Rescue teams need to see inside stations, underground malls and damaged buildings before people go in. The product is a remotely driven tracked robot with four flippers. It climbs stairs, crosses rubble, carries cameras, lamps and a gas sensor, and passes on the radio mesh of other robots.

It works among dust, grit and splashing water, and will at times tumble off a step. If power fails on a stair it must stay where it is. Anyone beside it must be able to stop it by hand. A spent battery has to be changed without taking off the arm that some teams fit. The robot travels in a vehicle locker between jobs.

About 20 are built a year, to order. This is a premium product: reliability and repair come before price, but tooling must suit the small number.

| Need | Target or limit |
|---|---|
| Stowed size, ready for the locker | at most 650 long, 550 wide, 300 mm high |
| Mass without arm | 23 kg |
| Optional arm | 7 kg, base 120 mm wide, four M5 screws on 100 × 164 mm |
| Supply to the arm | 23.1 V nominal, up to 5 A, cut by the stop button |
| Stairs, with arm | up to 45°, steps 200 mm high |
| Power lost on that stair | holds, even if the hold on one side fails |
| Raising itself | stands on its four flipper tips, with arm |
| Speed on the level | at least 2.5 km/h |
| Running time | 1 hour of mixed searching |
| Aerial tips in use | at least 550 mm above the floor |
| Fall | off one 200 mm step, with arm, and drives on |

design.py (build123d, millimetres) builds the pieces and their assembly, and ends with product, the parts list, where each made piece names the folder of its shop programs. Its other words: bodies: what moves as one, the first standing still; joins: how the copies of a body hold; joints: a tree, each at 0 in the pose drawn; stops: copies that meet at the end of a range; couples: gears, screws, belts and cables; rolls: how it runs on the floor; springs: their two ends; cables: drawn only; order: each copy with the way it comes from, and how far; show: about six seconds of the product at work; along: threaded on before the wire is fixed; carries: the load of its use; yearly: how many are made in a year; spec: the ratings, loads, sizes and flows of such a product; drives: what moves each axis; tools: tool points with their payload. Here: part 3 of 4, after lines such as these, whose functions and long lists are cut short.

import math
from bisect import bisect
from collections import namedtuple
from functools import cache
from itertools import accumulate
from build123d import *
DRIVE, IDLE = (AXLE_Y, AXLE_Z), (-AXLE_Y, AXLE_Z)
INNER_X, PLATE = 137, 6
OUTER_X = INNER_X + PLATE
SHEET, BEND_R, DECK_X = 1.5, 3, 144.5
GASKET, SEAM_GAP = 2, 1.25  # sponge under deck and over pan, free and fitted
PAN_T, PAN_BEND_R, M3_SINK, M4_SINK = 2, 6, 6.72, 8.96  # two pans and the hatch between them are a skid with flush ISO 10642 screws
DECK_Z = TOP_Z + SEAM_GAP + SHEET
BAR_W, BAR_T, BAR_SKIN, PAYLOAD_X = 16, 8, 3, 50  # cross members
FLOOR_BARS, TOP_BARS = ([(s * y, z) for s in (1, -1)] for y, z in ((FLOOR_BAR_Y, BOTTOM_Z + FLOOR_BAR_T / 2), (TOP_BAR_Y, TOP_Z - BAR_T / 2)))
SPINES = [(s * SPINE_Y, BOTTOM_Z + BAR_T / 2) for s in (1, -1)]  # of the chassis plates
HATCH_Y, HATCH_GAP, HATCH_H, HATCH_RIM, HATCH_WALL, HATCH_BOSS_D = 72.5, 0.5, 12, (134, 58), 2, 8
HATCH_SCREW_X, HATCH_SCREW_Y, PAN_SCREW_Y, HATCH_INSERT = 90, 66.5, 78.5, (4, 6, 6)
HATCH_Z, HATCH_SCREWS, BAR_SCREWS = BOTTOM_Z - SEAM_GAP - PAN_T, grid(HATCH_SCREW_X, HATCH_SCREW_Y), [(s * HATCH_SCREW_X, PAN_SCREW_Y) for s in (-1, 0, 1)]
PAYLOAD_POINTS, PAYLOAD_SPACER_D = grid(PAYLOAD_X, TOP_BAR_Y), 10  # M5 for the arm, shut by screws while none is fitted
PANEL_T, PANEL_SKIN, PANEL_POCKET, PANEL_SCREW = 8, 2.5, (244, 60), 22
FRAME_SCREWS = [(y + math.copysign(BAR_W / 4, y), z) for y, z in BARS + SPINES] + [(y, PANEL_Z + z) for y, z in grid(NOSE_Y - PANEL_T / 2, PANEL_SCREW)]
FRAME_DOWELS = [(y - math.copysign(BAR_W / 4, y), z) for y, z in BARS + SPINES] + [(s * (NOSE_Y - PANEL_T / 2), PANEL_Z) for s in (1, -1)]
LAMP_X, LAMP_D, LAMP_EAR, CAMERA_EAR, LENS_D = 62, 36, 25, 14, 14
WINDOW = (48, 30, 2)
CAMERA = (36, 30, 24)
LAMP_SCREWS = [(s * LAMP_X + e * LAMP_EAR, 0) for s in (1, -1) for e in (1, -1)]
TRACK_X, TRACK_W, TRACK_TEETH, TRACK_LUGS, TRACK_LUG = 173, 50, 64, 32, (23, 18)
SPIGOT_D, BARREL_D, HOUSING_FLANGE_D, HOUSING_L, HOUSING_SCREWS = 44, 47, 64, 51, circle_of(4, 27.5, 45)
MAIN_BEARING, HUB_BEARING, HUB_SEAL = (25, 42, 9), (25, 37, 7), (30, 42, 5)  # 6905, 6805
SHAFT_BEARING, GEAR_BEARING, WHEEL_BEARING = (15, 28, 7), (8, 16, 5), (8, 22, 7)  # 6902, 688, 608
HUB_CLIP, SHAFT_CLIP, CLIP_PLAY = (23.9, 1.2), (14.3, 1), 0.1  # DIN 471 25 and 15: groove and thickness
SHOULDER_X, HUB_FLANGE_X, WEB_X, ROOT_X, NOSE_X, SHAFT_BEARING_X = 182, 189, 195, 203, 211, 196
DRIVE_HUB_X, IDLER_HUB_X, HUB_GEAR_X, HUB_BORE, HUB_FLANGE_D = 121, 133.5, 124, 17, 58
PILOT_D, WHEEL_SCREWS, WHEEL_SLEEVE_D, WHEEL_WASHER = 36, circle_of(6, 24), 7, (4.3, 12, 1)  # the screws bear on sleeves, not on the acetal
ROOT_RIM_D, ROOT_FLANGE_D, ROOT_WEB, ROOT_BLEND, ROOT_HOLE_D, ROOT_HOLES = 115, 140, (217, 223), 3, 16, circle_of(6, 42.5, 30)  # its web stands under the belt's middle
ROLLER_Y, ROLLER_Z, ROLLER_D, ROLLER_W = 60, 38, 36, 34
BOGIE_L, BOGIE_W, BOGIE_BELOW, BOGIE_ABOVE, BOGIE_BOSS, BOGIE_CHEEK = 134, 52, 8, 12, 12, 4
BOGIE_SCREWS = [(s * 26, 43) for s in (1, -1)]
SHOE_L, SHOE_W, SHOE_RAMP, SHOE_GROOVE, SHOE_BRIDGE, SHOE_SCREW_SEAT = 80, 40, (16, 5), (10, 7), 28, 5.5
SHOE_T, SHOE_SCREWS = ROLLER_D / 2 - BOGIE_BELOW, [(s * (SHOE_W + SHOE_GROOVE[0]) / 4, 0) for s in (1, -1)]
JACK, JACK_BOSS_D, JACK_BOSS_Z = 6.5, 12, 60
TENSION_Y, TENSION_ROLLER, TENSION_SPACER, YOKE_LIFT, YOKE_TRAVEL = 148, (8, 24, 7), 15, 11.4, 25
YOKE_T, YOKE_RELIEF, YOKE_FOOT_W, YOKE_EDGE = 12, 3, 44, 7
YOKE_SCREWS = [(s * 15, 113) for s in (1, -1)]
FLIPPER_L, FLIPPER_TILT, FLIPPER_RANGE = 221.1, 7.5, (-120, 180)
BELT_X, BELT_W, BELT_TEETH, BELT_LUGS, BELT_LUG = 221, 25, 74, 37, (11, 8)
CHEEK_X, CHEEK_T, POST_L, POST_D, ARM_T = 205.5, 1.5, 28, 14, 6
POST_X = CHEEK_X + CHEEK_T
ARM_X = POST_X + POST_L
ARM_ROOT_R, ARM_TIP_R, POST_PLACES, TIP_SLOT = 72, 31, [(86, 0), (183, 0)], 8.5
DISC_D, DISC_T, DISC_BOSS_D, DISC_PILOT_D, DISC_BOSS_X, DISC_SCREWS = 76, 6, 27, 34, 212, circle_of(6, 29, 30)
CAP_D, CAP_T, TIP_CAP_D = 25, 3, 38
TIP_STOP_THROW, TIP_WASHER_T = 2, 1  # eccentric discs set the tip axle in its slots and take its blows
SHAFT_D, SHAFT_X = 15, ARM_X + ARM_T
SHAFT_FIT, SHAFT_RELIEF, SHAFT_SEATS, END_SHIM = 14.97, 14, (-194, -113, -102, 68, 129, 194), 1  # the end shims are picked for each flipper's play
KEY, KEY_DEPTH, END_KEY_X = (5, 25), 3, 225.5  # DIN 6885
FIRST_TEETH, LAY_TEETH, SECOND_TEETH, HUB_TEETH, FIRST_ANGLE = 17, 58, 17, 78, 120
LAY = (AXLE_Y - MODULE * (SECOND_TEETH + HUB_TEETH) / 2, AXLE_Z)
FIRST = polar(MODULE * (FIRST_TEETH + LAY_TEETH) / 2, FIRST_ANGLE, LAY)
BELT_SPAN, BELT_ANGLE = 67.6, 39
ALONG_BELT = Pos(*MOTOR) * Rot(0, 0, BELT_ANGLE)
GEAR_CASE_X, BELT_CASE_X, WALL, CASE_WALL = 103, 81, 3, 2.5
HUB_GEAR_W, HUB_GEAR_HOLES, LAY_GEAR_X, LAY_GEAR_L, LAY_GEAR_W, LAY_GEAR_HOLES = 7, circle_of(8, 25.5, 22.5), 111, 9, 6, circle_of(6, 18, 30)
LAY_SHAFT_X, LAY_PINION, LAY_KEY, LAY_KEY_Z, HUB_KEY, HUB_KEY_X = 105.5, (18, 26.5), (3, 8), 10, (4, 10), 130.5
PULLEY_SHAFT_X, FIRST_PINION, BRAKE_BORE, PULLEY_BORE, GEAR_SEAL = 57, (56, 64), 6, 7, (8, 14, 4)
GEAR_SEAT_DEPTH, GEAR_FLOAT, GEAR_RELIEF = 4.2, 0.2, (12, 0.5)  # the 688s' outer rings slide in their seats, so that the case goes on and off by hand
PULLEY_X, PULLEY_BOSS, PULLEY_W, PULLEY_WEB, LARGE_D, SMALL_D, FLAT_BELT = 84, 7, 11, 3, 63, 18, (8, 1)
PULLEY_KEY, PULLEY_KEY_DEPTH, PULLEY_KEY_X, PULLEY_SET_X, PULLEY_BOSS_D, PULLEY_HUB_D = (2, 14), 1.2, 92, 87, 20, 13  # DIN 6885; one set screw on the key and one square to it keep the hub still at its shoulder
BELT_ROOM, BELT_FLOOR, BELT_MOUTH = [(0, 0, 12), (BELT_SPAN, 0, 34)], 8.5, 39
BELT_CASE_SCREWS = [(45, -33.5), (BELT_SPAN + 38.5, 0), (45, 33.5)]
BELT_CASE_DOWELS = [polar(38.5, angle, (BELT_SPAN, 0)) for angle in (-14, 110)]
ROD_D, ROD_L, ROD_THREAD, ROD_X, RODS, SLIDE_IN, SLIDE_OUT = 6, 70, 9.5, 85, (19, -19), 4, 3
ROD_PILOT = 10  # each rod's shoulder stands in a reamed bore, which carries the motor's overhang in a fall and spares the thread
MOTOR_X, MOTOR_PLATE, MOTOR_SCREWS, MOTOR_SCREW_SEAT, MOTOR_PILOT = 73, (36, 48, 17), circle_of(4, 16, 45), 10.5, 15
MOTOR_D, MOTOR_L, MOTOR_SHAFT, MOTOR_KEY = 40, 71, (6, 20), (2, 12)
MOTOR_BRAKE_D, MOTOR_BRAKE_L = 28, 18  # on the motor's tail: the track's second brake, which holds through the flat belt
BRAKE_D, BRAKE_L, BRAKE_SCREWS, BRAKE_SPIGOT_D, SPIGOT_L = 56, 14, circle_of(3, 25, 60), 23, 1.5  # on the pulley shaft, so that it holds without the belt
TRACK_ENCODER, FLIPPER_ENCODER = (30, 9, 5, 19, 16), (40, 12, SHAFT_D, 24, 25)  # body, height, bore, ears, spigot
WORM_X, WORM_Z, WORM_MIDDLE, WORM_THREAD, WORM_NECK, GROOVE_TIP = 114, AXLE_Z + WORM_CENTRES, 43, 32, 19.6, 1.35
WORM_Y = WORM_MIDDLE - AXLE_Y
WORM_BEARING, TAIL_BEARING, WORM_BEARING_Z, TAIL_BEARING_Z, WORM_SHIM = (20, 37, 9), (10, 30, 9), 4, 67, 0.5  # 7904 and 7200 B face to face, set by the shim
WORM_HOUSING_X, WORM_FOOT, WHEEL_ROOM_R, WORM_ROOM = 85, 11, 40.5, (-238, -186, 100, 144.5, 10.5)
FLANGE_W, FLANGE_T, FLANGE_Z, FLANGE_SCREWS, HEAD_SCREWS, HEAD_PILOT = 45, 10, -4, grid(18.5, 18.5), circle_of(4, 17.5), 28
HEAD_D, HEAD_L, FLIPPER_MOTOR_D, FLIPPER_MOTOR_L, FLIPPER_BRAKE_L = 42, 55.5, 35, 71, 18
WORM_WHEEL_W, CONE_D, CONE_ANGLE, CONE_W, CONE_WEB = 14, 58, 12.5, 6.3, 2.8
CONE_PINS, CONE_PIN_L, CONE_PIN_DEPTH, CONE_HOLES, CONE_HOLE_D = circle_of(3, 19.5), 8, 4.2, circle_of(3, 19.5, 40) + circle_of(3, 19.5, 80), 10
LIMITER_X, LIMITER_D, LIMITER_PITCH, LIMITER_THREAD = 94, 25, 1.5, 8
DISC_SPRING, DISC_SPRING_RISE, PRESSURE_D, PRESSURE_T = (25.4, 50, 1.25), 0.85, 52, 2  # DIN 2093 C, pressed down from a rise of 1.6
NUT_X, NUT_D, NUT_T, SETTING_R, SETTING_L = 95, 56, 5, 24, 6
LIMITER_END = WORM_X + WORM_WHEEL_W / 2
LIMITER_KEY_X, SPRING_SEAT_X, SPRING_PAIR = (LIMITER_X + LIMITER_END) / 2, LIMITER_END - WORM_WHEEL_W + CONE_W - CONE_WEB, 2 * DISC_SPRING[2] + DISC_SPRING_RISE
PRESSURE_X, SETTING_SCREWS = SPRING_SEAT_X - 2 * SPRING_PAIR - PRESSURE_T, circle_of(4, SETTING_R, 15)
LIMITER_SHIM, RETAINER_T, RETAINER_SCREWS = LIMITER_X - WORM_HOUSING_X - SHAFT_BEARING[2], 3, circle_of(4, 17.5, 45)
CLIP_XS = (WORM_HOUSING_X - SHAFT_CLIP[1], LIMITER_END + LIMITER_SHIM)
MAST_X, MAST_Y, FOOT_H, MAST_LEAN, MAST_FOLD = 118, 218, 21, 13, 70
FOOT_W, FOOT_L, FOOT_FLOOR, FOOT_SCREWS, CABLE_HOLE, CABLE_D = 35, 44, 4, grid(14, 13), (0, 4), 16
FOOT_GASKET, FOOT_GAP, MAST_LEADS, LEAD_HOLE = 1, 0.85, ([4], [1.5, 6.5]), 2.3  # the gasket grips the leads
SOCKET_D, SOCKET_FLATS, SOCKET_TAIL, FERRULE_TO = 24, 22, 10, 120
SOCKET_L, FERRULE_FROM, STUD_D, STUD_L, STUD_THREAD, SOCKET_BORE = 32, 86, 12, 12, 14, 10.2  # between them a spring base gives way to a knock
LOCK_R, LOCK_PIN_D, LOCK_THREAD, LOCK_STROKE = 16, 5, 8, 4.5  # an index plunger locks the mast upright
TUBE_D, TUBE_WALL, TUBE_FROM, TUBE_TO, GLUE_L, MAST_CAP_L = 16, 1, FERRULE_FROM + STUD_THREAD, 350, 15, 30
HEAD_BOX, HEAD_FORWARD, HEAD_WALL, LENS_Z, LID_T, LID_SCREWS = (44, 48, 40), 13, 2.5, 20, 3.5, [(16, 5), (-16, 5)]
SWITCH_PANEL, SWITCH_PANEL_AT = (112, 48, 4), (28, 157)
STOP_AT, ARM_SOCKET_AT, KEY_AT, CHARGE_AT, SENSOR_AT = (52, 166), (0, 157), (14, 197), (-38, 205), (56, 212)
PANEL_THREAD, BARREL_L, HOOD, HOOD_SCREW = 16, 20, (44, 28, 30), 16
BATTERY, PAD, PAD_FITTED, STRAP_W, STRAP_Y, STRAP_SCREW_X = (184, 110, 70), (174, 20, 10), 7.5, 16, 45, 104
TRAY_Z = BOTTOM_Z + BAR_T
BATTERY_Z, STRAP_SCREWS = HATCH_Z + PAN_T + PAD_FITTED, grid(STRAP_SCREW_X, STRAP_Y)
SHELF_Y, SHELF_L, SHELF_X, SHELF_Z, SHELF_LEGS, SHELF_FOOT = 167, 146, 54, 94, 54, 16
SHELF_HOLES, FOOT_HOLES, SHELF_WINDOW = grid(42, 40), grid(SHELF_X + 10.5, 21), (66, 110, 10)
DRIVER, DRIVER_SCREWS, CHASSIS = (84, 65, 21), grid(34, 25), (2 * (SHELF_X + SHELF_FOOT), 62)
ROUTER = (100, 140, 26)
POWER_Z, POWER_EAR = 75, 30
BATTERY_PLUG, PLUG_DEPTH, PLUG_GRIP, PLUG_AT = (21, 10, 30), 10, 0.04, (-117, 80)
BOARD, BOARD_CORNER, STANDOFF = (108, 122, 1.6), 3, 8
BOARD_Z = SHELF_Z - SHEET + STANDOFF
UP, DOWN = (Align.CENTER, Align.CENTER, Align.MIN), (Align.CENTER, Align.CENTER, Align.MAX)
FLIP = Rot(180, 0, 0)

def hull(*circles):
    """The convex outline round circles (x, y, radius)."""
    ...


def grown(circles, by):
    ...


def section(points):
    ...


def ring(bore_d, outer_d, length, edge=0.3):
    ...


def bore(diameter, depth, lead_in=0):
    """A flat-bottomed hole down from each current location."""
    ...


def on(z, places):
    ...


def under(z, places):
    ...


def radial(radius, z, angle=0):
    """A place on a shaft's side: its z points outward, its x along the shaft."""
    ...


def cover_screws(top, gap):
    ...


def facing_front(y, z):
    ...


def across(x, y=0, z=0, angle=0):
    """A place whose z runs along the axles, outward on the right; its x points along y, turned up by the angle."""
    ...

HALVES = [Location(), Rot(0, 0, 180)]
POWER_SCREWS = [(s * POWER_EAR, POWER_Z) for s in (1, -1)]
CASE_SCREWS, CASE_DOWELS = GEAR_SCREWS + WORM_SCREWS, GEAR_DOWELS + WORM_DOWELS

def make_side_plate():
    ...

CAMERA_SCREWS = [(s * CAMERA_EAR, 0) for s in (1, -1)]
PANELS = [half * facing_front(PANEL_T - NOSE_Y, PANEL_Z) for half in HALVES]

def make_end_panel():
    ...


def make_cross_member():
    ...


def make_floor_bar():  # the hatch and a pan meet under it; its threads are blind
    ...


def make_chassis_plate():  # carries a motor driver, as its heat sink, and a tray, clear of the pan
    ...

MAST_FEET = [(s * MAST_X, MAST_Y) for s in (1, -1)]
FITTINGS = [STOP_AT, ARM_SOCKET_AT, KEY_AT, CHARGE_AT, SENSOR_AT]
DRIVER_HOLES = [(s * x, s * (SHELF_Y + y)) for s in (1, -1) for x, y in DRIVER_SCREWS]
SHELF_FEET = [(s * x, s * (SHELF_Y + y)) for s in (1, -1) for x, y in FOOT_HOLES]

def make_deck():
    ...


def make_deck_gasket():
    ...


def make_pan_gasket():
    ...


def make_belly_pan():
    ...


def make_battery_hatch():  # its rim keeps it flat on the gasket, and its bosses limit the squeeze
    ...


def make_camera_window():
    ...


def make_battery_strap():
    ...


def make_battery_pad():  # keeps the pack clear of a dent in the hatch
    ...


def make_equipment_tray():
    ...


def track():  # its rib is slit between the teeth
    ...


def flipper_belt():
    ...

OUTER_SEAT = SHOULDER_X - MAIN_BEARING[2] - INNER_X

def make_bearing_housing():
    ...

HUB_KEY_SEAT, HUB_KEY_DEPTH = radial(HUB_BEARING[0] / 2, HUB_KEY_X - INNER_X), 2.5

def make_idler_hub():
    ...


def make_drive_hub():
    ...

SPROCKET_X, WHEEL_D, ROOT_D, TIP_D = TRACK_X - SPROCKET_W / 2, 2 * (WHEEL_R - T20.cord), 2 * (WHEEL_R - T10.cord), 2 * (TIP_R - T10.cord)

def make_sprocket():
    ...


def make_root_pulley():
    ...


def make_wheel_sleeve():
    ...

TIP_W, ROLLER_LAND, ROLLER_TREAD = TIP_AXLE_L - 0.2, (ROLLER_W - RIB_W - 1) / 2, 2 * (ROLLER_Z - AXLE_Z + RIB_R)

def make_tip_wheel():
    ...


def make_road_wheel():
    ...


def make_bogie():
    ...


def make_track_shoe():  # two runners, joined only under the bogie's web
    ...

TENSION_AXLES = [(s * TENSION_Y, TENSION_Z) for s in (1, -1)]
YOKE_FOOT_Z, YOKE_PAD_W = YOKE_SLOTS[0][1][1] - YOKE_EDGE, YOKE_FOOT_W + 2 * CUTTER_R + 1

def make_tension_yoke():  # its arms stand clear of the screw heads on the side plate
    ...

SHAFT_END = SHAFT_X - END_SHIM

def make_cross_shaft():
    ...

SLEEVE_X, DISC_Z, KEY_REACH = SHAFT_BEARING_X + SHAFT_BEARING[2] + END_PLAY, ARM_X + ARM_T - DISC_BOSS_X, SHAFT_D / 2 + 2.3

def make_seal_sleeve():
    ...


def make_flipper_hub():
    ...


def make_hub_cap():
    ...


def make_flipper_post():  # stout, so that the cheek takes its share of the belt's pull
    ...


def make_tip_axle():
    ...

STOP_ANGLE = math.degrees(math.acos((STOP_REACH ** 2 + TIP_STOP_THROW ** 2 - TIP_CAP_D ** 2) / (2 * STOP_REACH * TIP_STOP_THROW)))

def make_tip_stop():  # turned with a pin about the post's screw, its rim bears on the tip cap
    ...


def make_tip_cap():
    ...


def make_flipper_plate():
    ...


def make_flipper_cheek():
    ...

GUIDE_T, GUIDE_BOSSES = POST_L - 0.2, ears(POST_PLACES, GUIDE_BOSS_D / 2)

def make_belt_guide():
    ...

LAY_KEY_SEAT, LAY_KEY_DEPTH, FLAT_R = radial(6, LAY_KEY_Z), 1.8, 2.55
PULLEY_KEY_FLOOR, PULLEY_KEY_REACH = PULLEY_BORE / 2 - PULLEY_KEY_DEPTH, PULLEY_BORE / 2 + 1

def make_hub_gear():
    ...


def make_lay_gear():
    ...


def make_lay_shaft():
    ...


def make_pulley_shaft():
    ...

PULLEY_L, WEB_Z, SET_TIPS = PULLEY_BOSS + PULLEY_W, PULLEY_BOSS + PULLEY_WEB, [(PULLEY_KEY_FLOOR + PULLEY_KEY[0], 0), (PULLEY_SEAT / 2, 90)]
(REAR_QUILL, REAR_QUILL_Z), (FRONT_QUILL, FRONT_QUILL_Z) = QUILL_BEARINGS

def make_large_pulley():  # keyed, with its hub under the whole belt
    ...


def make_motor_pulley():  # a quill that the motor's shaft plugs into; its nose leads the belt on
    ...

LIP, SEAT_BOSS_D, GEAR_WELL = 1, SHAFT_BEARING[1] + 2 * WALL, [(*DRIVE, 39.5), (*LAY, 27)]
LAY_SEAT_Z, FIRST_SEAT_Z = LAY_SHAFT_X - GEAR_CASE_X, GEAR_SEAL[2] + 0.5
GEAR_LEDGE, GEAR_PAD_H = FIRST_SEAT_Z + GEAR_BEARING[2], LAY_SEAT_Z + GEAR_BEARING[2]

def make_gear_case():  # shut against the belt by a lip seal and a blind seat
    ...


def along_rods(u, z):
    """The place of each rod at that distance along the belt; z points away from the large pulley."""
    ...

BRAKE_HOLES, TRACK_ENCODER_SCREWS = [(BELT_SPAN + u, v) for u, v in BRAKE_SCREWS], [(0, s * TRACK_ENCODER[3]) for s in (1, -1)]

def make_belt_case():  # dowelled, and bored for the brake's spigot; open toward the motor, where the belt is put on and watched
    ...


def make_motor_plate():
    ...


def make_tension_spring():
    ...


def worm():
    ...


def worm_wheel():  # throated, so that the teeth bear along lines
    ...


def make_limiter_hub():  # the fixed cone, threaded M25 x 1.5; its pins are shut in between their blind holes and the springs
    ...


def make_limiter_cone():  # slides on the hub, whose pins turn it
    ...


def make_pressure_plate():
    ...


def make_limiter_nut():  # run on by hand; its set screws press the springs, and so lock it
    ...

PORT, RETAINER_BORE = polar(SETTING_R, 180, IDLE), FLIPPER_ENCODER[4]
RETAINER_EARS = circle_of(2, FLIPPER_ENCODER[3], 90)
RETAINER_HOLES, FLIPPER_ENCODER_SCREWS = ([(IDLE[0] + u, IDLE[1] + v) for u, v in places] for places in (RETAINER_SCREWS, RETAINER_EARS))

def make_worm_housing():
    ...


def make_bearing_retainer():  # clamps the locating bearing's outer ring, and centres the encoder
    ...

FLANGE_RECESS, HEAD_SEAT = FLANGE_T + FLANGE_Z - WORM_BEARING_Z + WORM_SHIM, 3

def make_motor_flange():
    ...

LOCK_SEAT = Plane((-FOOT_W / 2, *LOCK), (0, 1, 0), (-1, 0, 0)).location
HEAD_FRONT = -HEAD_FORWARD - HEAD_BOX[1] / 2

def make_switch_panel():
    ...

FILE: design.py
@cache
def make_sensor_hood():
    with BuildPart() as hood:
        with BuildSketch():
            RectangleRounded(*HOOD[:2], 5)
        extrude(amount=HOOD[2])
        fillet(hood.edges().group_by(Axis.Z)[-1], 3)
        with BuildSketch():
            RectangleRounded(2 * HOOD_SCREW - 8, HOOD[1] - 5, 3)
        extrude(amount=HOOD[2] - 2.5, mode=Mode.SUBTRACT)
        with Locations([(0, 0, z) for z in (7, 13, 19)]):
            Box(16, HOOD[1], 2.5, mode=Mode.SUBTRACT)
        with under(0, [(s * HOOD_SCREW, 0) for s in (1, -1)]):
            bore(2.3, 10)
    return hood.part


@cache
def make_control_board():
    with BuildPart() as board:
        with BuildSketch():
            RectangleRounded(*BOARD[:2], BOARD_CORNER)
            with Locations(SHELF_HOLES):
                Circle(3.2 / 2, mode=Mode.SUBTRACT)
        extrude(amount=BOARD[2])
    return board.part


# Standard parts

@cache
def bush(inner, outer, length):
    with BuildPart() as part:
        Cylinder(outer / 2, length, align=UP)
        Hole(inner / 2)
    return part.part


@cache
def turned(*points):
    with BuildPart() as part:
        revolve(section(points), Axis.Z)
    return part.part


def shank(d, length):
    return [(d, 0), (d, 0.12 * d - length), (0.76 * d, -length), (0, -length)]


@cache
def socket_screw(across_flats, *points):
    top = points[0][1]
    with BuildPart() as screw:
        revolve(section(points), Axis.Z)
        with BuildSketch(Plane.XY.offset(top)):
            RegularPolygon(across_flats / 2, 6, major_radius=False)
        extrude(amount=-0.55 * across_flats, mode=Mode.SUBTRACT)
    return screw.part


def cap_screw(d, length):
    head, key = {3: (5.5, 2.5), 4: (7, 3), 5: (8.5, 4), 8: (13, 6)}[d]
    return socket_screw(key, (0, d), (head, d, 0.1 * d), (head, 0), *shank(d, length))


def button_screw(d, length):
    head, high = {3: 5.7, 4: 7.6, 5: 9.5, 6: 10.5}[d], 0.55 * d
    return socket_screw({3: 2, 4: 2.5, 5: 3, 6: 4}[d], (0, high), (0.5 * head, high), (0.8 * head, 0.6 * high), (head, 0.15 * high), (head, 0), *shank(d, length))


def sunk_screw(d, length):
    return socket_screw({3: 2, 4: 2.5}[d], (0, 0), (2.24 * d, 0), (d, -0.62 * d), *shank(d, length)[1:])


def set_screw(d, length):
    return socket_screw(d / 2, (0, 0), *shank(d, length))


def shoulder_screw(d, length, thread, thread_length):
    head, high = {6: (10, 4.5), 8: (13, 5.5)}[d]
    return socket_screw(d / 2, (0, high), (head, high, 0.5), (head, 0), (d - 0.03, 0), (d - 0.03, -length), (thread, -length), *shank(thread, length + thread_length)[1:])


def tapping_screw():
    return socket_screw(2, (0, 2.4), (3.6, 2.4), (5.5, 1.2), (5.5, 0), (2.9, 0), (2.9, -7.2), (0.6, -9.5), (0, -9.5))


def dowel(length):
    return turned((0, 0), (4, 0, 0.4), (4, length, 0.4), (0, length))


@cache
def nut(d, across_flats, height):
    with BuildPart() as part:
        with BuildSketch():
            RegularPolygon(across_flats / 2, 6, major_radius=False)
            Circle(d / 2, mode=Mode.SUBTRACT)
        extrude(amount=height)
    return part.part


@cache
def hex_bolt(length):
    with BuildPart() as bolt:
        revolve(section([(0, 0), *shank(6, length)]), Axis.Z)
        with BuildSketch():
            RegularPolygon(5, 6, major_radius=False)
        extrude(amount=4)
    return bolt.part


def disc_spring():
    (bore_d, outer_d, t), rise = DISC_SPRING, DISC_SPRING_RISE
    edge = 2 * rise / (outer_d - bore_d - 4)
    return turned((bore_d, 0), (bore_d + 2, 0), (outer_d, rise + edge), (outer_d, rise + t), (outer_d - 2, rise + t), (bore_d, t - edge))


def inner_ring(d, outer, width):
    land = d + 0.32 * (outer - d)
    return turned((d, 0, 0.3), (land, 0), (land, width), (d, width, 0.3))


def outer_ring(d, outer, width):
    inside, land = d + 0.32 * (outer - d) + 0.5, outer - 0.32 * (outer - d)
    return turned((inside, 0.3), (land, 0.3), (land, 0), (outer, 0, 0.3), (outer, width, 0.3), (land, width), (land, width - 0.3), (inside, width - 0.3))


def lip_seal(d, outer, width):
    return turned((d, 0), (d + 2, 0), (d + 3, width - 1.2), (outer - 2, width - 1.2), (outer - 2, 0), (outer, 0), (outer, width), (d + 1.5, width), (d, 1))


@cache
def circlip(groove, thickness):
    with BuildPart() as clip:
        with BuildSketch():
            with Locations((-0.03 * groove, 0)):
                Circle(0.61 * groove)
            with Locations([(0.6 * groove, s * 0.14 * groove) for s in (1, -1)]):
                Circle(0.09 * groove)
            Circle(groove / 2, mode=Mode.SUBTRACT)
            with Locations((0.6 * groove, 0)):
                Rectangle(groove / 3, groove / 12, mode=Mode.SUBTRACT)
        extrude(amount=thickness)
    return clip.part


@cache
def parallel_key(key):
    with BuildPart() as part:
        with BuildSketch():
            SlotOverall(key[1], key[0])
        extrude(amount=key[0])
    return part.part



@cache
def track_motor():
    with BuildPart() as motor:
        revolve(section([(6.1, 2), (MOTOR_PILOT, 2), (MOTOR_PILOT, 0), (MOTOR_D, 0, 0.5), (MOTOR_D, -MOTOR_L), (MOTOR_BRAKE_D, -MOTOR_L), (MOTOR_BRAKE_D, -MOTOR_L - MOTOR_BRAKE_L, 1), (0, -MOTOR_L - MOTOR_BRAKE_L), (0, -60), (25, -60), (25, -9), (6.1, -9)]), Axis.Z)
        with Locations(MOTOR_SCREWS):
            bore(3, 6.5)
    return motor.part


@cache
def track_rotor():
    d, end = MOTOR_SHAFT
    with BuildPart() as rotor:
        revolve(section([(0, end), (d, end, 0.4), (d, -9.05), (24, -9.05), (24, -59.95), (0, -59.95)]), Axis.Z)
        with Locations(radial(d / 2 - 1.2, end - 2 - MOTOR_KEY[1] / 2)):
            add(parallel_key(MOTOR_KEY))
    return rotor.part


@cache
def track_brake():
    with BuildPart() as brake:
        revolve(section([(13, SPIGOT_L), (BRAKE_SPIGOT_D - 0.03, SPIGOT_L, 0.3), (BRAKE_SPIGOT_D - 0.03, 0), (BRAKE_D, 0, 0.5), (BRAKE_D, -BRAKE_L, 0.5), (13, -BRAKE_L), (13, -4.2), (44, -4.2), (44, -1.8), (13, -1.8)]), Axis.Z)
        with Locations(BRAKE_SCREWS):
            Hole(3.4 / 2)
        with under(-BRAKE_L, [(0, 0)]):
            bore(TRACK_ENCODER[4], SPIGOT_L + 0.5)
        with under(-BRAKE_L, TRACK_ENCODER_SCREWS):
            bore(3, 4)
    return brake.part


@cache
def brake_disc():
    with BuildPart() as disc:
        revolve(section([(0, -1), (12, -1), (12, -2), (43, -2), (43, -4), (12, -4), (12, -9), (0, -9)]), Axis.Z)
        with BuildSketch():
            Circle(BRAKE_BORE / 2)
            with Locations((FLAT_R + 0.02, 0)):
                Rectangle(BRAKE_BORE, BRAKE_BORE, align=(Align.MIN, Align.CENTER), mode=Mode.SUBTRACT)
        extrude(amount=-BRAKE_L, mode=Mode.SUBTRACT)
    return disc.part


def flipper_brake():
    return turned((0, 0), (FLIPPER_MOTOR_D, 0, 1), (FLIPPER_MOTOR_D, -FLIPPER_BRAKE_L, 1), (0, -FLIPPER_BRAKE_L))


@cache
def flipper_motor():
    tail = -HEAD_L - FLIPPER_MOTOR_L
    with BuildPart() as motor:
        revolve(section([(12.1, 2), (HEAD_PILOT, 2), (HEAD_PILOT, 0), (HEAD_D, 0, 0.5), (HEAD_D, -HEAD_L, 1), (FLIPPER_MOTOR_D, -HEAD_L), (FLIPPER_MOTOR_D, tail, 1), (0, tail), (0, -20), (27, -20), (27, -12), (12.1, -12)]), Axis.Z)
        with Locations(HEAD_SCREWS):
            bore(4, 8)
    return motor.part


@cache
def gearhead_shaft():
    with BuildPart() as shaft:
        revolve(section([(0, 25), (12, 25, 0.5), (12, -12.05), (26, -12.05), (26, -19.95), (0, -19.95)]), Axis.Z)
        with Locations(radial(3.5, 13)):
            add(parallel_key((4, 16)))
    return shaft.part


CODE_DISC_Z, CODE_DISC_T, CODE_DISC_PLAY = -3, 1, 0.4  # kit encoders without bearings: the disc never touches its case


def encoder_set(d, height, shaft, ear, spigot):
    """The place of the set screw, on the hub's outside."""
    return radial(shaft / 2 + 3, 2.5 - height, 180)


@cache
def encoder(d, height, shaft, ear, spigot):
    with BuildPart() as case:
        extrude(hull((0, ear, 4), (0, -ear, 4), (0, 0, d / 2 - 2)), -2)
        Cylinder(d / 2, height, align=DOWN)
        Cylinder(spigot / 2 - 0.05, SPIGOT_L, align=UP)
        Hole(shaft / 2 + 3 + CODE_DISC_PLAY)
        with Locations((0, 0, CODE_DISC_Z)):
            Cylinder(d / 2 - 2, CODE_DISC_T + 2 * CODE_DISC_PLAY, mode=Mode.SUBTRACT)
        with Locations(encoder_set(d, height, shaft, ear, spigot)):
            Cylinder(3.2 / 2, d / 2, align=UP, mode=Mode.SUBTRACT)
        with Locations((0, ear), (0, -ear)):
            Hole(3.4 / 2)
    return case.part


@cache
def encoder_hub(d, height, shaft, ear, spigot):
    with BuildPart() as hub:
        revolve(section(ring(shaft, shaft + 6, height - 1)).moved(Pos(0, 0, -height)), Axis.Z)
        revolve(section(ring(shaft + 5, d - 5, CODE_DISC_T, 0.1)).moved(Pos(0, 0, CODE_DISC_Z - CODE_DISC_T / 2)), Axis.Z)
        with Locations(encoder_set(d, height, shaft, ear, spigot)):
            bore(3, 4)
    return hub.part


@cache
def flat_belt():
    pulleys = [(0, 0, SMALL_D / 2), (BELT_SPAN, 0, LARGE_D / 2)]
    with BuildPart() as belt:
        extrude(hull(*grown(pulleys, FLAT_BELT[1])) - hull(*pulleys), FLAT_BELT[0] / 2, both=True)
    return belt.part


@cache
def lamp():
    with BuildPart() as unit:
        extrude(hull((LAMP_EAR, 0, 4.5), (-LAMP_EAR, 0, 4.5), (0, 0, 18)), -5)
        revolve(section([(0, PANEL_SKIN + 2), (LAMP_D - 12, PANEL_SKIN + 1.6), (LAMP_D, PANEL_SKIN), (LAMP_D, 0), (40, 0), (40, -24, 2), (0, -24)]), Axis.Z)
        with Locations((LAMP_EAR, 0), (-LAMP_EAR, 0)):
            bore(3, 5)
    return unit.part


@cache
def camera():
    with BuildPart() as unit:
        Box(*CAMERA, align=DOWN)
        fillet(unit.edges().filter_by(Axis.Z), 2)
        revolve(section([(0, 1.2), (LENS_D - 4, 1.2), (LENS_D - 3, 2.2), (LENS_D, 2.2), (LENS_D, 0), (0, 0)]), Axis.Z)
        with Locations(CAMERA_SCREWS):
            bore(3, 7)
    return unit.part


@cache
def cased(size, thread=0, holes=()):
    with BuildPart() as unit:
        Box(*size, align=UP)
        fillet(unit.edges().filter_by(Axis.Z), 3)
        if holes:
            with under(0, holes):
                bore(thread, 6)
    return unit.part


@cache
def motor_driver():
    with BuildPart() as unit:
        add(cased(DRIVER, 3, tuple(DRIVER_SCREWS)))
        with on(DRIVER[2], [(0, y) for y in range(-14, 20, 6)]):
            Box(DRIVER[0], 3, 10, align=DOWN, mode=Mode.SUBTRACT)
    return unit.part


POWER_UNIT = (44, 48, 32)


@cache
def power_unit():
    with BuildPart() as unit:
        add(cased(POWER_UNIT))
        extrude(hull((POWER_EAR, 0, 6), (-POWER_EAR, 0, 6)), 4)
        with Locations((POWER_EAR, 0), (-POWER_EAR, 0)):
            Hole(4.5 / 2)
    return unit.part


PLUG_SOCKET = Plane((POWER_UNIT[0] / 2, POWER_Z - PLUG_AT[1], INNER_X + PLUG_AT[0]), (0, 0, 1), (1, 0, 0)).location


@cache
def fuse_block():  # its blade fuses face the battery's bay
    with BuildPart() as unit:
        add(power_unit())
        with on(POWER_UNIT[2], [(x, 0) for x in (-15, -5, 5, 15)]):
            Box(5, 19, 7, align=UP)
        with Locations(PLUG_SOCKET):
            Box(BATTERY_PLUG[0] - PLUG_GRIP, BATTERY_PLUG[1] - PLUG_GRIP, PLUG_DEPTH, align=DOWN, mode=Mode.SUBTRACT)
    return unit.part


@cache
def battery_plug():
    with BuildPart() as plug:
        Box(*BATTERY_PLUG, align=UP)
        chamfer(plug.edges().group_by(Axis.Z)[-1], 1)
    return plug.part


def fitting(*head):
    """A part for a panel hole of M16 x 1."""
    return turned((0, -BARREL_L), (PANEL_THREAD, -BARREL_L, 0.5), (PANEL_THREAD, 0), *head, (0, head[-1][1]))


@cache
def charge_socket():
    with BuildPart() as socket:
        add(fitting((20, 0), (20, 3), (17, 3), (17, 13, 2)))
        extrude(hull((0, 0, 9), (-5, 20, 3.5)), 4)
    return socket.part


@cache
def switch_key():
    with BuildPart() as key:
        Box(8, 2.5, 4, align=UP)
        with BuildSketch(Plane.XZ):
            with Locations((0, 11)):
                RectangleRounded(20, 16, 5)
        extrude(amount=2, both=True)
    return key.part


BASE_L = FERRULE_FROM - SOCKET_L


def spring_base():
    return turned((6.5, -STUD_L), (STUD_D, -STUD_L, 1), (STUD_D, 0), (SOCKET_D, 0), (SOCKET_D, BASE_L), (STUD_D, BASE_L), (STUD_D, BASE_L + STUD_L, 1), (6.5, BASE_L + STUD_L))

PLUNGER_THREAD, PLUNGER_L = 6.3, 9


@cache
def plunger():
    bore_d, chamber = LOCK_PIN_D + 0.02, 2 + LOCK_STROKE
    with BuildPart() as body:
        with BuildSketch():
            RegularPolygon(5, 6, major_radius=False)
        extrude(amount=PLUNGER_L)
        revolve(section([(0, 0), *shank(LOCK_THREAD, PLUNGER_THREAD)]), Axis.Z)
        Hole(3.1 / 2)
        with on(chamber, [(0, 0)]):
            bore(bore_d, chamber + PLUNGER_THREAD)
    return body.part


def plunger_pin():
    d, tip = LOCK_PIN_D - 0.03, -PLUNGER_THREAD - LOCK_STROKE + 0.3
    return turned((0, tip), (d, tip, 0.5), (d, 2), (3, 2), (3, PLUNGER_L), (9, PLUNGER_L), (9, PLUNGER_L + 3), (14, PLUNGER_L + 4), (14, PLUNGER_L + 8, 1), (0, PLUNGER_L + 8))


def aerial():
    return turned((0, -10), (6, -10, 0.5), (6, 0), (9, 0), (9, 10), (2, 18), (2, 26), (5, 28), (5, 40), (2, 42), (2, 114), (3.5, 115), (3.5, 120), (0, 120))


# Places. Corners are numbered: right rear (driven), right front, left front (driven), left rear.

def at(frames, x, places=((0, 0),)):
    """Places on each frame, x from the robot's middle; screws there point inward."""
    return [f * Pos(u, v, x) for f in frames for u, v in places]


def outward(frames, x, places=((0, 0),)):
    return [p * FLIP for p in at(frames, x, places)]


def each(frames, *places):
    return [f * p for f in frames for p in places]


def meshed(angle, teeth, other_teeth, line):
    """The angle of a gear that lies along that line from one at the given angle."""
    return line + 180 + 180 / other_teeth - (angle - line) * teeth / other_teeth


TILTS = (FLIPPER_TILT, -FLIPPER_TILT)
SIDES = each(HALVES, across(0))
AXLES = each(SIDES, Pos(*DRIVE), Pos(*IDLE))
CORNERS = [axle * Rot(0, 0, TILTS[c // 2] + 180 * (c % 2)) for c, axle in enumerate(AXLES)]
DRIVEN, IDLING = CORNERS[::2], CORNERS[1::2]
TIPS, ROLLERS = each(CORNERS, Pos(FLIPPER_L, 0)), each(SIDES, Pos(ROLLER_Y, ROLLER_Z), Pos(-ROLLER_Y, ROLLER_Z))
LAY_ANGLES = [meshed(tilt, HUB_TEETH, SECOND_TEETH, 180) for tilt in TILTS]
LAYS = [side * Pos(*LAY) * Rot(0, 0, a) for side, a in zip(SIDES, LAY_ANGLES)]
FIRSTS = [side * Pos(*FIRST) * Rot(0, 0, meshed(a, LAY_TEETH, FIRST_TEETH, FIRST_ANGLE)) for side, a in zip(SIDES, LAY_ANGLES)]
BELTS = each(SIDES, ALONG_BELT)
WORMS = each(HALVES, Plane((WORM_X, WORM_Y, WORM_Z), (0, 0, -1), (0, -1, 0)).location)
SHELVES = each(HALVES, Pos(0, SHELF_Y, SHELF_Z))
FEET = [Pos(x, y, DECK_Z + FOOT_GAP + FOOT_H) for x, y in MAST_FEET]
MASTS = each(FEET, Rot(MAST_LEAN, 0, 0))
HEAD = MASTS[1] * Pos(0, 0, TUBE_TO)
LID = HEAD * Pos(0, 0, HEAD_BOX[2])
DECK, CHASSIS_UNDERSIDE = [Pos(0, 0, DECK_Z)], [Pos(0, 0, TRAY_Z - BAR_SKIN)]
ROLLER_X = OUTER_X + BOGIE_BOSS + 1
KEY_SWITCH_H = 14
ALONG_SPRINGS = each(BELTS, *along_rods(BELT_MOUTH, ROD_X))
TENSION_ROLLERS, TIP_X = at(SIDES, OUTER_X + YOKE_T + TENSION_SPACER, TENSION_AXLES), BELT_X - TIP_W / 2
LOCKS = each(FEET, LOCK_SEAT)
JACKS = each(HALVES, Pos(OUTER_X + JACK, 0))
PIVOTS = each(MASTS, across(FOOT_W / 2), Rot(0, 0, 180) * across(FOOT_W / 2))
HUB_BEARINGS, MAIN_BEARINGS = at(AXLES, INNER_X), at(AXLES, INNER_X + OUTER_SEAT)
CASE_BEARINGS = each(SIDES, Pos(*DRIVE, GEAR_CASE_X + LIP), Pos(*IDLE, WORM_HOUSING_X))
PLATE_BEARING_X = INNER_X + GEAR_SEAT_DEPTH - GEAR_FLOAT - GEAR_BEARING[2]
GEAR_BEARINGS = each(SIDES, Pos(*LAY, PLATE_BEARING_X), Pos(*FIRST, PLATE_BEARING_X), Pos(*LAY, LAY_SHAFT_X), Pos(*FIRST, GEAR_CASE_X + FIRST_SEAT_Z))
TIP_BEARINGS = each(TIPS, Pos(0, 0, TIP_X), Pos(0, 0, TIP_X + TIP_W - WHEEL_BEARING[2]))
ROLLER_BEARINGS = each(ROLLERS, Pos(0, 0, ROLLER_X), Pos(0, 0, ROLLER_X + ROLLER_W - WHEEL_BEARING[2]))
BRAKES = at(BELTS, BELT_CASE_X, [(BELT_SPAN, 0)])
TRACK_ENCODERS, FLIPPER_ENCODERS = at(BRAKES, -BRAKE_L), at(SIDES, WORM_HOUSING_X - RETAINER_T, [IDLE])
ARM_FACES = (Pos(0, 0, ARM_X + ARM_T), Pos(0, 0, CHEEK_X) * FLIP)
POST_SCREWS = [Pos(*POST_PLACES[0]), Pos(*POST_PLACES[1], CHEEK_T)]
DISC_SPRINGS = [turn * Pos(0, 0, nested * DISC_SPRING[2]) for turn in (Location(), FLIP) for nested in (0, 1)]
SHOES = each(HALVES, Pos(TRACK_X, 0, ROLLER_Z - ROLLER_D / 2))
HATCH, FUSE_BLOCK = [Pos(0, 0, HATCH_Z)], SIDES[1] * Pos(0, POWER_Z, INNER_X) * FLIP
CAMERAS = at(PANELS, PANEL_T - PANEL_SKIN) + [HEAD * facing_front(HEAD_FRONT + HEAD_WALL, LENS_Z)]
CAMERA_FACES = at(PANELS, PANEL_T + WINDOW[2]) + [HEAD * facing_front(HEAD_FRONT, LENS_Z)]

if __name__ == "__main__":
    assembly = Compound(children=[
        # Hull
        *[p * make_side_plate() for p in at(SIDES, INNER_X)],  # Side plate
        *[p * make_end_panel() for p in PANELS],  # End panel
        *[Pos(0, y, z) * Rot(0, 180, 180 * (y < 0)) * make_cross_member() for y, z in TOP_BARS],  # Cross member
        *[p * make_floor_bar() for p in each(HALVES, Pos(0, *FLOOR_BARS[0]))],  # Floor bar
        *[p * bush(*HATCH_INSERT) for p in at(HATCH, PAN_T + SEAM_GAP, HATCH_SCREWS)],  # Hatch insert
        *[p * make_chassis_plate() for p in each(HALVES, Pos(0, *SPINES[0]))],  # Chassis plate
        *[p * button_screw(4, 12) for p in at(SIDES, OUTER_X, FRAME_SCREWS)],  # Frame screw
        *[p * dowel(12) for p in outward(SIDES, OUTER_X, FRAME_DOWELS)],  # Frame dowel
        Location() * make_deck(),  # Deck-1
        Location() * make_deck_gasket(),  # Deck gasket-1
        *[p * button_screw(3, 8) for p in cover_screws(True, SEAM_GAP + SHEET)],  # Deck screw
        *[p * bush(5.3, PAYLOAD_SPACER_D, SEAM_GAP) for p in at(DECK, -SHEET - SEAM_GAP, PAYLOAD_POINTS)],  # Payload spacer
        *[p * button_screw(5, 10) for p in at(DECK, 0, PAYLOAD_POINTS)],  # Payload screw
        *[p * make_belly_pan() for p in HALVES],  # Belly pan
        Location() * make_pan_gasket(),  # Pan gasket-1
        *[p * sunk_screw(3, 10) for p in cover_screws(False, SEAM_GAP + PAN_T)],  # Pan screw
        HATCH[0] * make_battery_hatch(),  # Battery hatch-1
        *[p * sunk_screw(4, 10) for p in outward(HATCH, 0, HATCH_SCREWS)],  # Hatch screw
        *[p * lamp() for p in at(PANELS, PANEL_T - PANEL_SKIN, [(LAMP_X, 0), (-LAMP_X, 0)])],  # Lamp
        *[p * button_screw(3, 6) for p in at(PANELS, PANEL_T, LAMP_SCREWS)],  # Lamp screw
        *[p * camera() for p in CAMERAS],  # Camera
        *[p * make_camera_window() for p in at(PANELS, PANEL_T)],  # Camera window
        *[p * button_screw(3, 8) for p in at(CAMERA_FACES, 0, CAMERA_SCREWS)],  # Camera screw
        # Wheel hubs and tracks
        *[p * make_bearing_housing() for p in at(AXLES, INNER_X)],  # Bearing housing
        *[p * cap_screw(4, 10) for p in at(AXLES, OUTER_X + 4, HOUSING_SCREWS)],  # Housing screw
        *[p * outer_ring(*HUB_BEARING) for p in HUB_BEARINGS],  # Hub bearing outer
        *[p * inner_ring(*HUB_BEARING) for p in HUB_BEARINGS],  # Hub bearing inner
        *[p * outer_ring(*MAIN_BEARING) for p in MAIN_BEARINGS],  # Main bearing outer
        *[p * inner_ring(*MAIN_BEARING) for p in MAIN_BEARINGS],  # Main bearing inner
        *[p * lip_seal(*HUB_SEAL) for p in at(AXLES, SHOULDER_X + 1)],  # Hub seal
        *[p * make_drive_hub() for p in at(DRIVEN, INNER_X)],  # Drive hub
        *[p * make_idler_hub() for p in at(IDLING, INNER_X)],  # Idler hub
        *[c * Pos(0, 0, x) * FLIP * circlip(*HUB_CLIP) for c, x in zip(CORNERS, (HUB_GEAR_X, INNER_X) * 2)],  # Circlip
        *[p * outer_ring(*SHAFT_BEARING) for p in at(AXLES, SHAFT_BEARING_X)],  # Shaft bearing outer
        *[p * inner_ring(*SHAFT_BEARING) for p in at(AXLES, SHAFT_BEARING_X)],  # Shaft bearing inner
        *[p * lip_seal(18, SHAFT_BEARING[1], 6) for p in at(AXLES, SLEEVE_X + 1)],  # Shaft seal
        *[p * make_sprocket() for p in at(CORNERS, SPROCKET_X)],  # Sprocket
        *[p * make_root_pulley() for p in at(CORNERS, ROOT_X)],  # Root pulley
        *[p * make_wheel_sleeve() for p in at(CORNERS, WEB_X, WHEEL_SCREWS)],  # Wheel sleeve
        *[p * bush(*WHEEL_WASHER) for p in at(CORNERS, ROOT_WEB[1], WHEEL_SCREWS)],  # Wheel washer
        *[p * cap_screw(4, 35) for p in at(CORNERS, ROOT_WEB[1] + WHEEL_WASHER[2], WHEEL_SCREWS)],  # Wheel screw
        *[across(s * TRACK_X) * track() for s in (1, -1)],  # Track
        *[p * make_bogie() for p in each(HALVES, Pos(OUTER_X, 0, ROLLER_Z))],  # Bogie
        *[p * cap_screw(5, 12) for p in at(SIDES, OUTER_X + PLATE, BOGIE_SCREWS)],  # Bogie screw
        *[p * make_track_shoe() for p in SHOES],  # Track shoe
        *[p * button_screw(4, 12) for p in outward(SHOES, SHOE_T - SHOE_SCREW_SEAT, SHOE_SCREWS)],  # Shoe screw
        *[p * make_road_wheel() for p in at(ROLLERS, ROLLER_X)],  # Road wheel
        *[p * outer_ring(*WHEEL_BEARING) for p in ROLLER_BEARINGS],  # Roller bearing outer
        *[p * inner_ring(*WHEEL_BEARING) for p in ROLLER_BEARINGS],  # Roller bearing inner
        *[p * bush(8, 14, 1) for p in each(ROLLERS, Pos(0, 0, ROLLER_X - 1), Pos(0, 0, ROLLER_X + ROLLER_W))],  # Roller shim
        *[p * shoulder_screw(8, BOGIE_W - BOGIE_BOSS, 6, 11) for p in at(ROLLERS, OUTER_X + BOGIE_W)],  # Roller axle
        *[p * make_tension_yoke() for p in at(SIDES, OUTER_X)],  # Tension yoke
        *[p * bush(8.2, 12, TENSION_SPACER) for p in at(TENSION_ROLLERS, -TENSION_SPACER)],  # Tension spacer
        *[p * outer_ring(*TENSION_ROLLER) for p in TENSION_ROLLERS],  # Tension roller outer
        *[p * inner_ring(*TENSION_ROLLER) for p in TENSION_ROLLERS],  # Tension roller inner
        *[p * cap_screw(8, 30) for p in at(TENSION_ROLLERS, TENSION_ROLLER[2])],  # Tension axle
        *[p * bush(5.3, 10, 1) for p in at(SIDES, OUTER_X + YOKE_T, YOKE_SCREWS)],  # Yoke washer
        *[p * cap_screw(5, 20) for p in at(SIDES, OUTER_X + YOKE_T + 1, YOKE_SCREWS)],  # Yoke screw
        *[p * hex_bolt(50) for p in at(JACKS, YOKE_FOOT_Z - 4)],  # Jack screw
        *[p * nut(6, 10, 5.2) for p in at(JACKS, JACK_BOSS_Z)],  # Jack nut
        # Flippers
        *[p * make_cross_shaft() for p in IDLING],  # Cross shaft
        *[p * parallel_key(KEY) for p in each(CORNERS, radial(SHAFT_D / 2 - KEY_DEPTH, END_KEY_X))],  # End key
        *[p * make_seal_sleeve() for p in at(CORNERS, SLEEVE_X)],  # Seal sleeve
        *[p * make_flipper_hub() for p in at(CORNERS, DISC_BOSS_X)],  # Flipper hub
        *[p * button_screw(4, 12) for p in outward(CORNERS, ARM_X, DISC_SCREWS)],  # Disc screw
        *[p * bush(6, 12, END_SHIM) for p in at(CORNERS, SHAFT_END)],  # End shim
        *[p * make_hub_cap() for p in at(CORNERS, SHAFT_X)],  # Hub cap
        *[p * button_screw(6, 12) for p in at(CORNERS, SHAFT_X + CAP_T)],  # End screw
        *[p * make_flipper_plate() for p in at(CORNERS, ARM_X)],  # Flipper plate
        *[p * make_flipper_cheek() for p in at(CORNERS, CHEEK_X)],  # Flipper cheek
        *[p * make_flipper_post() for p in at(CORNERS, POST_X, POST_PLACES)],  # Flipper post
        *[p * Rot(0, 0, STOP_ANGLE) * make_tip_stop() for p in at(each(CORNERS, *ARM_FACES), 0, POST_PLACES[1:])],  # Tip stop
        *[p * button_screw(4, 16) for p in each(each(CORNERS, ARM_FACES[0]), *POST_SCREWS)],  # Plate screw
        *[p * button_screw(4, 10) for p in each(each(CORNERS, ARM_FACES[1]), *POST_SCREWS)],  # Post screw
        *[p * make_belt_guide() for p in at(CORNERS, ARM_X - GUIDE_T)],  # Belt guide
        *[p * make_tip_axle() for p in at(TIPS, POST_X + TIP_WASHER_T)],  # Tip axle
        *[p * make_tip_wheel() for p in at(TIPS, TIP_X)],  # Tip wheel
        *[p * outer_ring(*WHEEL_BEARING) for p in TIP_BEARINGS],  # Tip bearing outer
        *[p * inner_ring(*WHEEL_BEARING) for p in TIP_BEARINGS],  # Tip bearing inner
        *[p * bush(4.3, 12, TIP_WASHER_T) for p in each(TIPS, Pos(0, 0, POST_X), Pos(0, 0, ARM_X - TIP_WASHER_T))],  # Tip shim
        *[p * make_tip_cap() for p in each(TIPS, *ARM_FACES)],  # Tip cap
        *[p * sunk_screw(4, 16) for p in at(each(TIPS, *ARM_FACES), CAP_T)],  # Tip screw
        *[p * flipper_belt() for p in at(CORNERS, BELT_X)],  # Flipper belt
        # Track drives
        *[p * make_hub_gear() for p in at(DRIVEN, HUB_GEAR_X)],  # Hub gear
        *[p * HUB_KEY_SEAT * Pos(0, 0, -HUB_KEY_DEPTH) * parallel_key(HUB_KEY) for p in at(DRIVEN, INNER_X)],  # Hub key
        *[p * make_lay_shaft() for p in at(LAYS, LAY_SHAFT_X)],  # Lay shaft
        *[p * LAY_KEY_SEAT * Pos(0, 0, -LAY_KEY_DEPTH) * parallel_key(LAY_KEY) for p in at(LAYS, LAY_SHAFT_X)],  # Lay key
        *[p * make_lay_gear() for p in at(LAYS, LAY_GEAR_X)],  # Lay gear
        *[p * make_pulley_shaft() for p in at(FIRSTS, PULLEY_SHAFT_X)],  # Pulley shaft
        *[p * outer_ring(*GEAR_BEARING) for p in GEAR_BEARINGS],  # Gear bearing outer
        *[p * inner_ring(*GEAR_BEARING) for p in GEAR_BEARINGS],  # Gear bearing inner
        *[p * make_gear_case() for p in at(SIDES, GEAR_CASE_X)],  # Gear case
        *[p * lip_seal(*GEAR_SEAL) for p in outward(SIDES, GEAR_CASE_X + GEAR_SEAL[2], [FIRST])],  # Gear seal
        *[p * outer_ring(*SHAFT_BEARING) for p in CASE_BEARINGS],  # Case bearing outer
        *[p * inner_ring(*SHAFT_BEARING) for p in CASE_BEARINGS],  # Case bearing inner
        *[p * button_screw(4, 12) for p in at(SIDES, OUTER_X, CASE_SCREWS)],  # Case screw
        *[p * dowel(12) for p in outward(SIDES, OUTER_X, CASE_DOWELS)],  # Case dowel
        *[p * make_large_pulley() for p in at(FIRSTS, PULLEY_X)],  # Large pulley
        *[p * make_motor_pulley() for p in at(BELTS, MOTOR_X)],  # Motor pulley
        *[p * outer_ring(*REAR_QUILL) for p in at(BELTS, MOTOR_X + REAR_QUILL_Z)],  # Rear quill bearing outer
        *[p * inner_ring(*REAR_QUILL) for p in at(BELTS, MOTOR_X + REAR_QUILL_Z)],  # Rear quill bearing inner
        *[p * outer_ring(*FRONT_QUILL) for p in at(BELTS, MOTOR_X + FRONT_QUILL_Z)],  # Front quill bearing outer
        *[p * inner_ring(*FRONT_QUILL) for p in at(BELTS, MOTOR_X + FRONT_QUILL_Z)],  # Front quill bearing inner
        *[p * parallel_key(PULLEY_KEY) for p in each(FIRSTS, radial(PULLEY_KEY_FLOOR, PULLEY_KEY_X))],  # Pulley key
        *[p * set_screw(3, 5) for p in each(FIRSTS, *[radial(tip + 5, PULLEY_SET_X, angle) for tip, angle in SET_TIPS])],  # Pulley screw
        *[p * flat_belt() for p in at(BELTS, PULLEY_X + PULLEY_BOSS + PULLEY_W / 2)],  # Flat belt
        *[p * make_belt_case() for p in at(BELTS, BELT_CASE_X)],  # Belt case
        *[p * cap_screw(4, 30) for p in outward(BELTS, BELT_CASE_X, BELT_CASE_SCREWS)],  # Belt case screw
        *[p * dowel(12) for p in outward(BELTS, GEAR_CASE_X + GEAR_PAD_H, BELT_CASE_DOWELS)],  # Belt case dowel
        *[p * make_motor_plate() for p in at(BELTS, MOTOR_X)],  # Motor plate
        *[p * shoulder_screw(ROD_D, ROD_L, 5, ROD_THREAD) for p in at(ALONG_SPRINGS, ROD_L - ROD_PILOT)],  # Guide rod
        *[p * make_tension_spring() for p in ALONG_SPRINGS],  # Tension spring
        *[p * track_motor() for p in at(BELTS, MOTOR_X)],  # Track motor
        *[p * track_rotor() for p in at(BELTS, MOTOR_X)],  # Track rotor
        *[p * track_brake() for p in BRAKES],  # Track brake
        *[p * brake_disc() for p in at(FIRSTS, BELT_CASE_X)],  # Brake disc
        *[p * cap_screw(3, 20) for p in outward(BRAKES, -BRAKE_L, BRAKE_SCREWS)],  # Brake screw
        *[p * cap_screw(3, 16) for p in at(BELTS, MOTOR_X + MOTOR_SCREW_SEAT, MOTOR_SCREWS)],  # Motor screw
        *[p * encoder(*TRACK_ENCODER) for p in TRACK_ENCODERS],  # Track encoder
        *[p * encoder_hub(*TRACK_ENCODER) for p in TRACK_ENCODERS],  # Track encoder hub
        *[p * cap_screw(3, 5) for p in outward(TRACK_ENCODERS, -2, TRACK_ENCODER_SCREWS)],  # Track encoder screw
        # Flipper drives
        *[p * make_worm_housing() for p in at(SIDES, WORM_HOUSING_X)],  # Worm housing
        *[p * button_screw(4, 6) for p in outward(SIDES, WORM_HOUSING_X, [PORT])],  # Port plug
        *[p * make_bearing_retainer() for p in outward(SIDES, WORM_HOUSING_X, [IDLE])],  # Bearing retainer
        *[p * sunk_screw(3, 10) for p in outward(SIDES, WORM_HOUSING_X - RETAINER_T, RETAINER_HOLES)],  # Retainer screw
        *[p * circlip(*SHAFT_CLIP) for p in each(IDLING, *[Pos(0, 0, x) for x in CLIP_XS])],  # Shaft circlip
        *[p * bush(SHAFT_D, 21, LIMITER_SHIM) for p in each(IDLING, Pos(0, 0, LIMITER_X - LIMITER_SHIM), Pos(0, 0, LIMITER_END))],  # Limiter shim
        *[p * worm() for p in WORMS],  # Worm
        *[p * bush(26, WORM_BEARING[1], WORM_SHIM) for p in at(WORMS, WORM_BEARING_Z - WORM_SHIM)],  # Worm shim
        *[p * outer_ring(*WORM_BEARING) for p in at(WORMS, WORM_BEARING_Z)],  # Worm bearing outer
        *[p * inner_ring(*WORM_BEARING) for p in at(WORMS, WORM_BEARING_Z)],  # Worm bearing inner
        *[p * outer_ring(*TAIL_BEARING) for p in at(WORMS, TAIL_BEARING_Z)],  # Tail bearing outer
        *[p * inner_ring(*TAIL_BEARING) for p in at(WORMS, TAIL_BEARING_Z)],  # Tail bearing inner
        *[p * worm_wheel() for p in at(AXLES[1::2], WORM_X - WORM_WHEEL_W / 2)],  # Worm wheel
        *[p * make_limiter_hub() for p in at(IDLING, LIMITER_X)],  # Limiter hub
        *[p * parallel_key(KEY) for p in each(IDLING, radial(SHAFT_D / 2 - KEY_DEPTH, LIMITER_KEY_X))],  # Limiter key
        *[p * make_limiter_cone() for p in at(IDLING, LIMITER_END - WORM_WHEEL_W)],  # Limiter cone
        *[p * dowel(CONE_PIN_L) for p in outward(IDLING, LIMITER_END - CONE_W + CONE_PIN_DEPTH, CONE_PINS)],  # Cone pin
        *[p * disc_spring() for p in each(at(IDLING, SPRING_SEAT_X - SPRING_PAIR), *DISC_SPRINGS)],  # Disc spring
        *[p * make_pressure_plate() for p in at(IDLING, PRESSURE_X)],  # Pressure plate
        *[p * make_limiter_nut() for p in at(IDLING, NUT_X)],  # Limiter nut
        *[p * set_screw(4, SETTING_L) for p in outward(IDLING, PRESSURE_X - SETTING_L, SETTING_SCREWS)],  # Limiter screw
        *[p * make_motor_flange() for p in at(WORMS, FLANGE_Z)],  # Motor flange
        *[p * cap_screw(3, 16) for p in outward(WORMS, FLANGE_Z, FLANGE_SCREWS)],  # Flange screw
        *[p * flipper_motor() for p in at(WORMS, FLANGE_Z)],  # Flipper motor
        *[p * gearhead_shaft() for p in at(WORMS, FLANGE_Z)],  # Gearhead shaft
        *[p * flipper_brake() for p in at(WORMS, FLANGE_Z - HEAD_L - FLIPPER_MOTOR_L)],  # Flipper brake
        *[p * cap_screw(4, 10) for p in at(WORMS, FLANGE_Z + HEAD_SEAT, HEAD_SCREWS)],  # Gearhead screw
        *[p * encoder(*FLIPPER_ENCODER) for p in FLIPPER_ENCODERS],  # Flipper encoder
        *[p * encoder_hub(*FLIPPER_ENCODER) for p in FLIPPER_ENCODERS],  # Flipper encoder hub
        *[p * cap_screw(3, 10) for p in outward(FLIPPER_ENCODERS, -2, RETAINER_EARS)],  # Flipper encoder screw
        *[p * encoder_set(*size) * set_screw(3, 3) for places, size in ((TRACK_ENCODERS, TRACK_ENCODER), (FLIPPER_ENCODERS, FLIPPER_ENCODER)) for p in places],  # Encoder set screw
        # Supply and electronics
        *[Pos(0, s * (BATTERY[1] - PAD[1]) / 2, HATCH_Z + PAN_T) * make_battery_pad() for s in (1, -1)],  # Battery pad
        Pos(0, 0, BATTERY_Z) * cased(BATTERY),  # Battery-1
        *[Pos(0, s * STRAP_Y, HATCH_Z + HATCH_H) * make_battery_strap() for s in (1, -1)],  # Battery strap
        *[p * button_screw(4, 8) for p in at(HATCH, HATCH_H + SHEET, STRAP_SCREWS)],  # Strap screw

        FUSE_BLOCK * PLUG_SOCKET * Pos(0, 0, -PLUG_DEPTH) * battery_plug(),  # Battery plug-1
        SIDES[0] * Pos(0, POWER_Z, INNER_X) * FLIP * power_unit(),  # Contactor-1
        FUSE_BLOCK * fuse_block(),  # Fuse block-1
        *[p * cap_screw(4, 10) for p in outward(SIDES, INNER_X - 4, POWER_SCREWS)],  # Power screw
        *[p * motor_driver() for p in each(HALVES, Pos(0, SHELF_Y, TRAY_Z))],  # Motor driver
        *[p * button_screw(3, 8) for p in outward(CHASSIS_UNDERSIDE, 0, DRIVER_HOLES)],  # Driver screw
        *[p * make_equipment_tray() for p in SHELVES],  # Equipment tray
        *[p * turned((3, -0.9), (4.2, -0.9), (4.2, 0), (6.3, 0), (6.3, 1.5), (3, 1.5)) for p in at(CHASSIS_UNDERSIDE, BAR_SKIN + SHEET, SHELF_FEET)],  # Tray nut
        *[p * button_screw(3, 8) for p in outward(CHASSIS_UNDERSIDE, 0, SHELF_FEET)],  # Tray screw
        *[p * bush(3, 4.2, STANDOFF) for p in at(SHELVES[:1], -SHEET, SHELF_HOLES)],  # Standoff
        Pos(0, SHELF_Y, BOARD_Z) * make_control_board(),  # Control board-1
        *[Pos(x, SHELF_Y + y, BOARD_Z + BOARD[2]) * button_screw(3, 6) for x, y in SHELF_HOLES],  # Board screw
        SHELVES[1] * cased(ROUTER, 4, tuple(SHELF_HOLES)),  # Router-1
        *[p * button_screw(4, 6) for p in outward(SHELVES[1:], -SHEET, SHELF_HOLES)],  # Router screw
        # On the deck
        Pos(*SWITCH_PANEL_AT, DECK_Z) * make_switch_panel(),  # Switch panel-1
        Pos(*STOP_AT, DECK_Z + SWITCH_PANEL[2]) * fitting((21, 0), (21, 3), (14, 3), (14, 10), (27, 10), (27, 15), (18, 19)),  # Stop button-1
        Pos(*ARM_SOCKET_AT, DECK_Z + SWITCH_PANEL[2]) * fitting((22, 0), (22, 3), (19, 3), (19, 9, 1)),  # Arm socket-1
        Pos(*KEY_AT, DECK_Z) * fitting((21, 0), (21, 5, 1), (17, 5), (17, KEY_SWITCH_H, 1)),  # Key switch-1
        Pos(*KEY_AT, DECK_Z + KEY_SWITCH_H) * Rot(0, 0, 90) * switch_key(),  # Switch key-1
        Pos(*CHARGE_AT, DECK_Z) * charge_socket(),  # Charge socket-1
        Pos(*SENSOR_AT, DECK_Z) * fitting((19, 0), (19, 2), (14, 2), (14, 20, 2)),  # Gas sensor-1
        *[p * nut(PANEL_THREAD, 19, 3) for p in outward(DECK, -SHEET, FITTINGS)],  # Panel nut
        Pos(*SENSOR_AT, DECK_Z) * make_sensor_hood(),  # Sensor hood-1
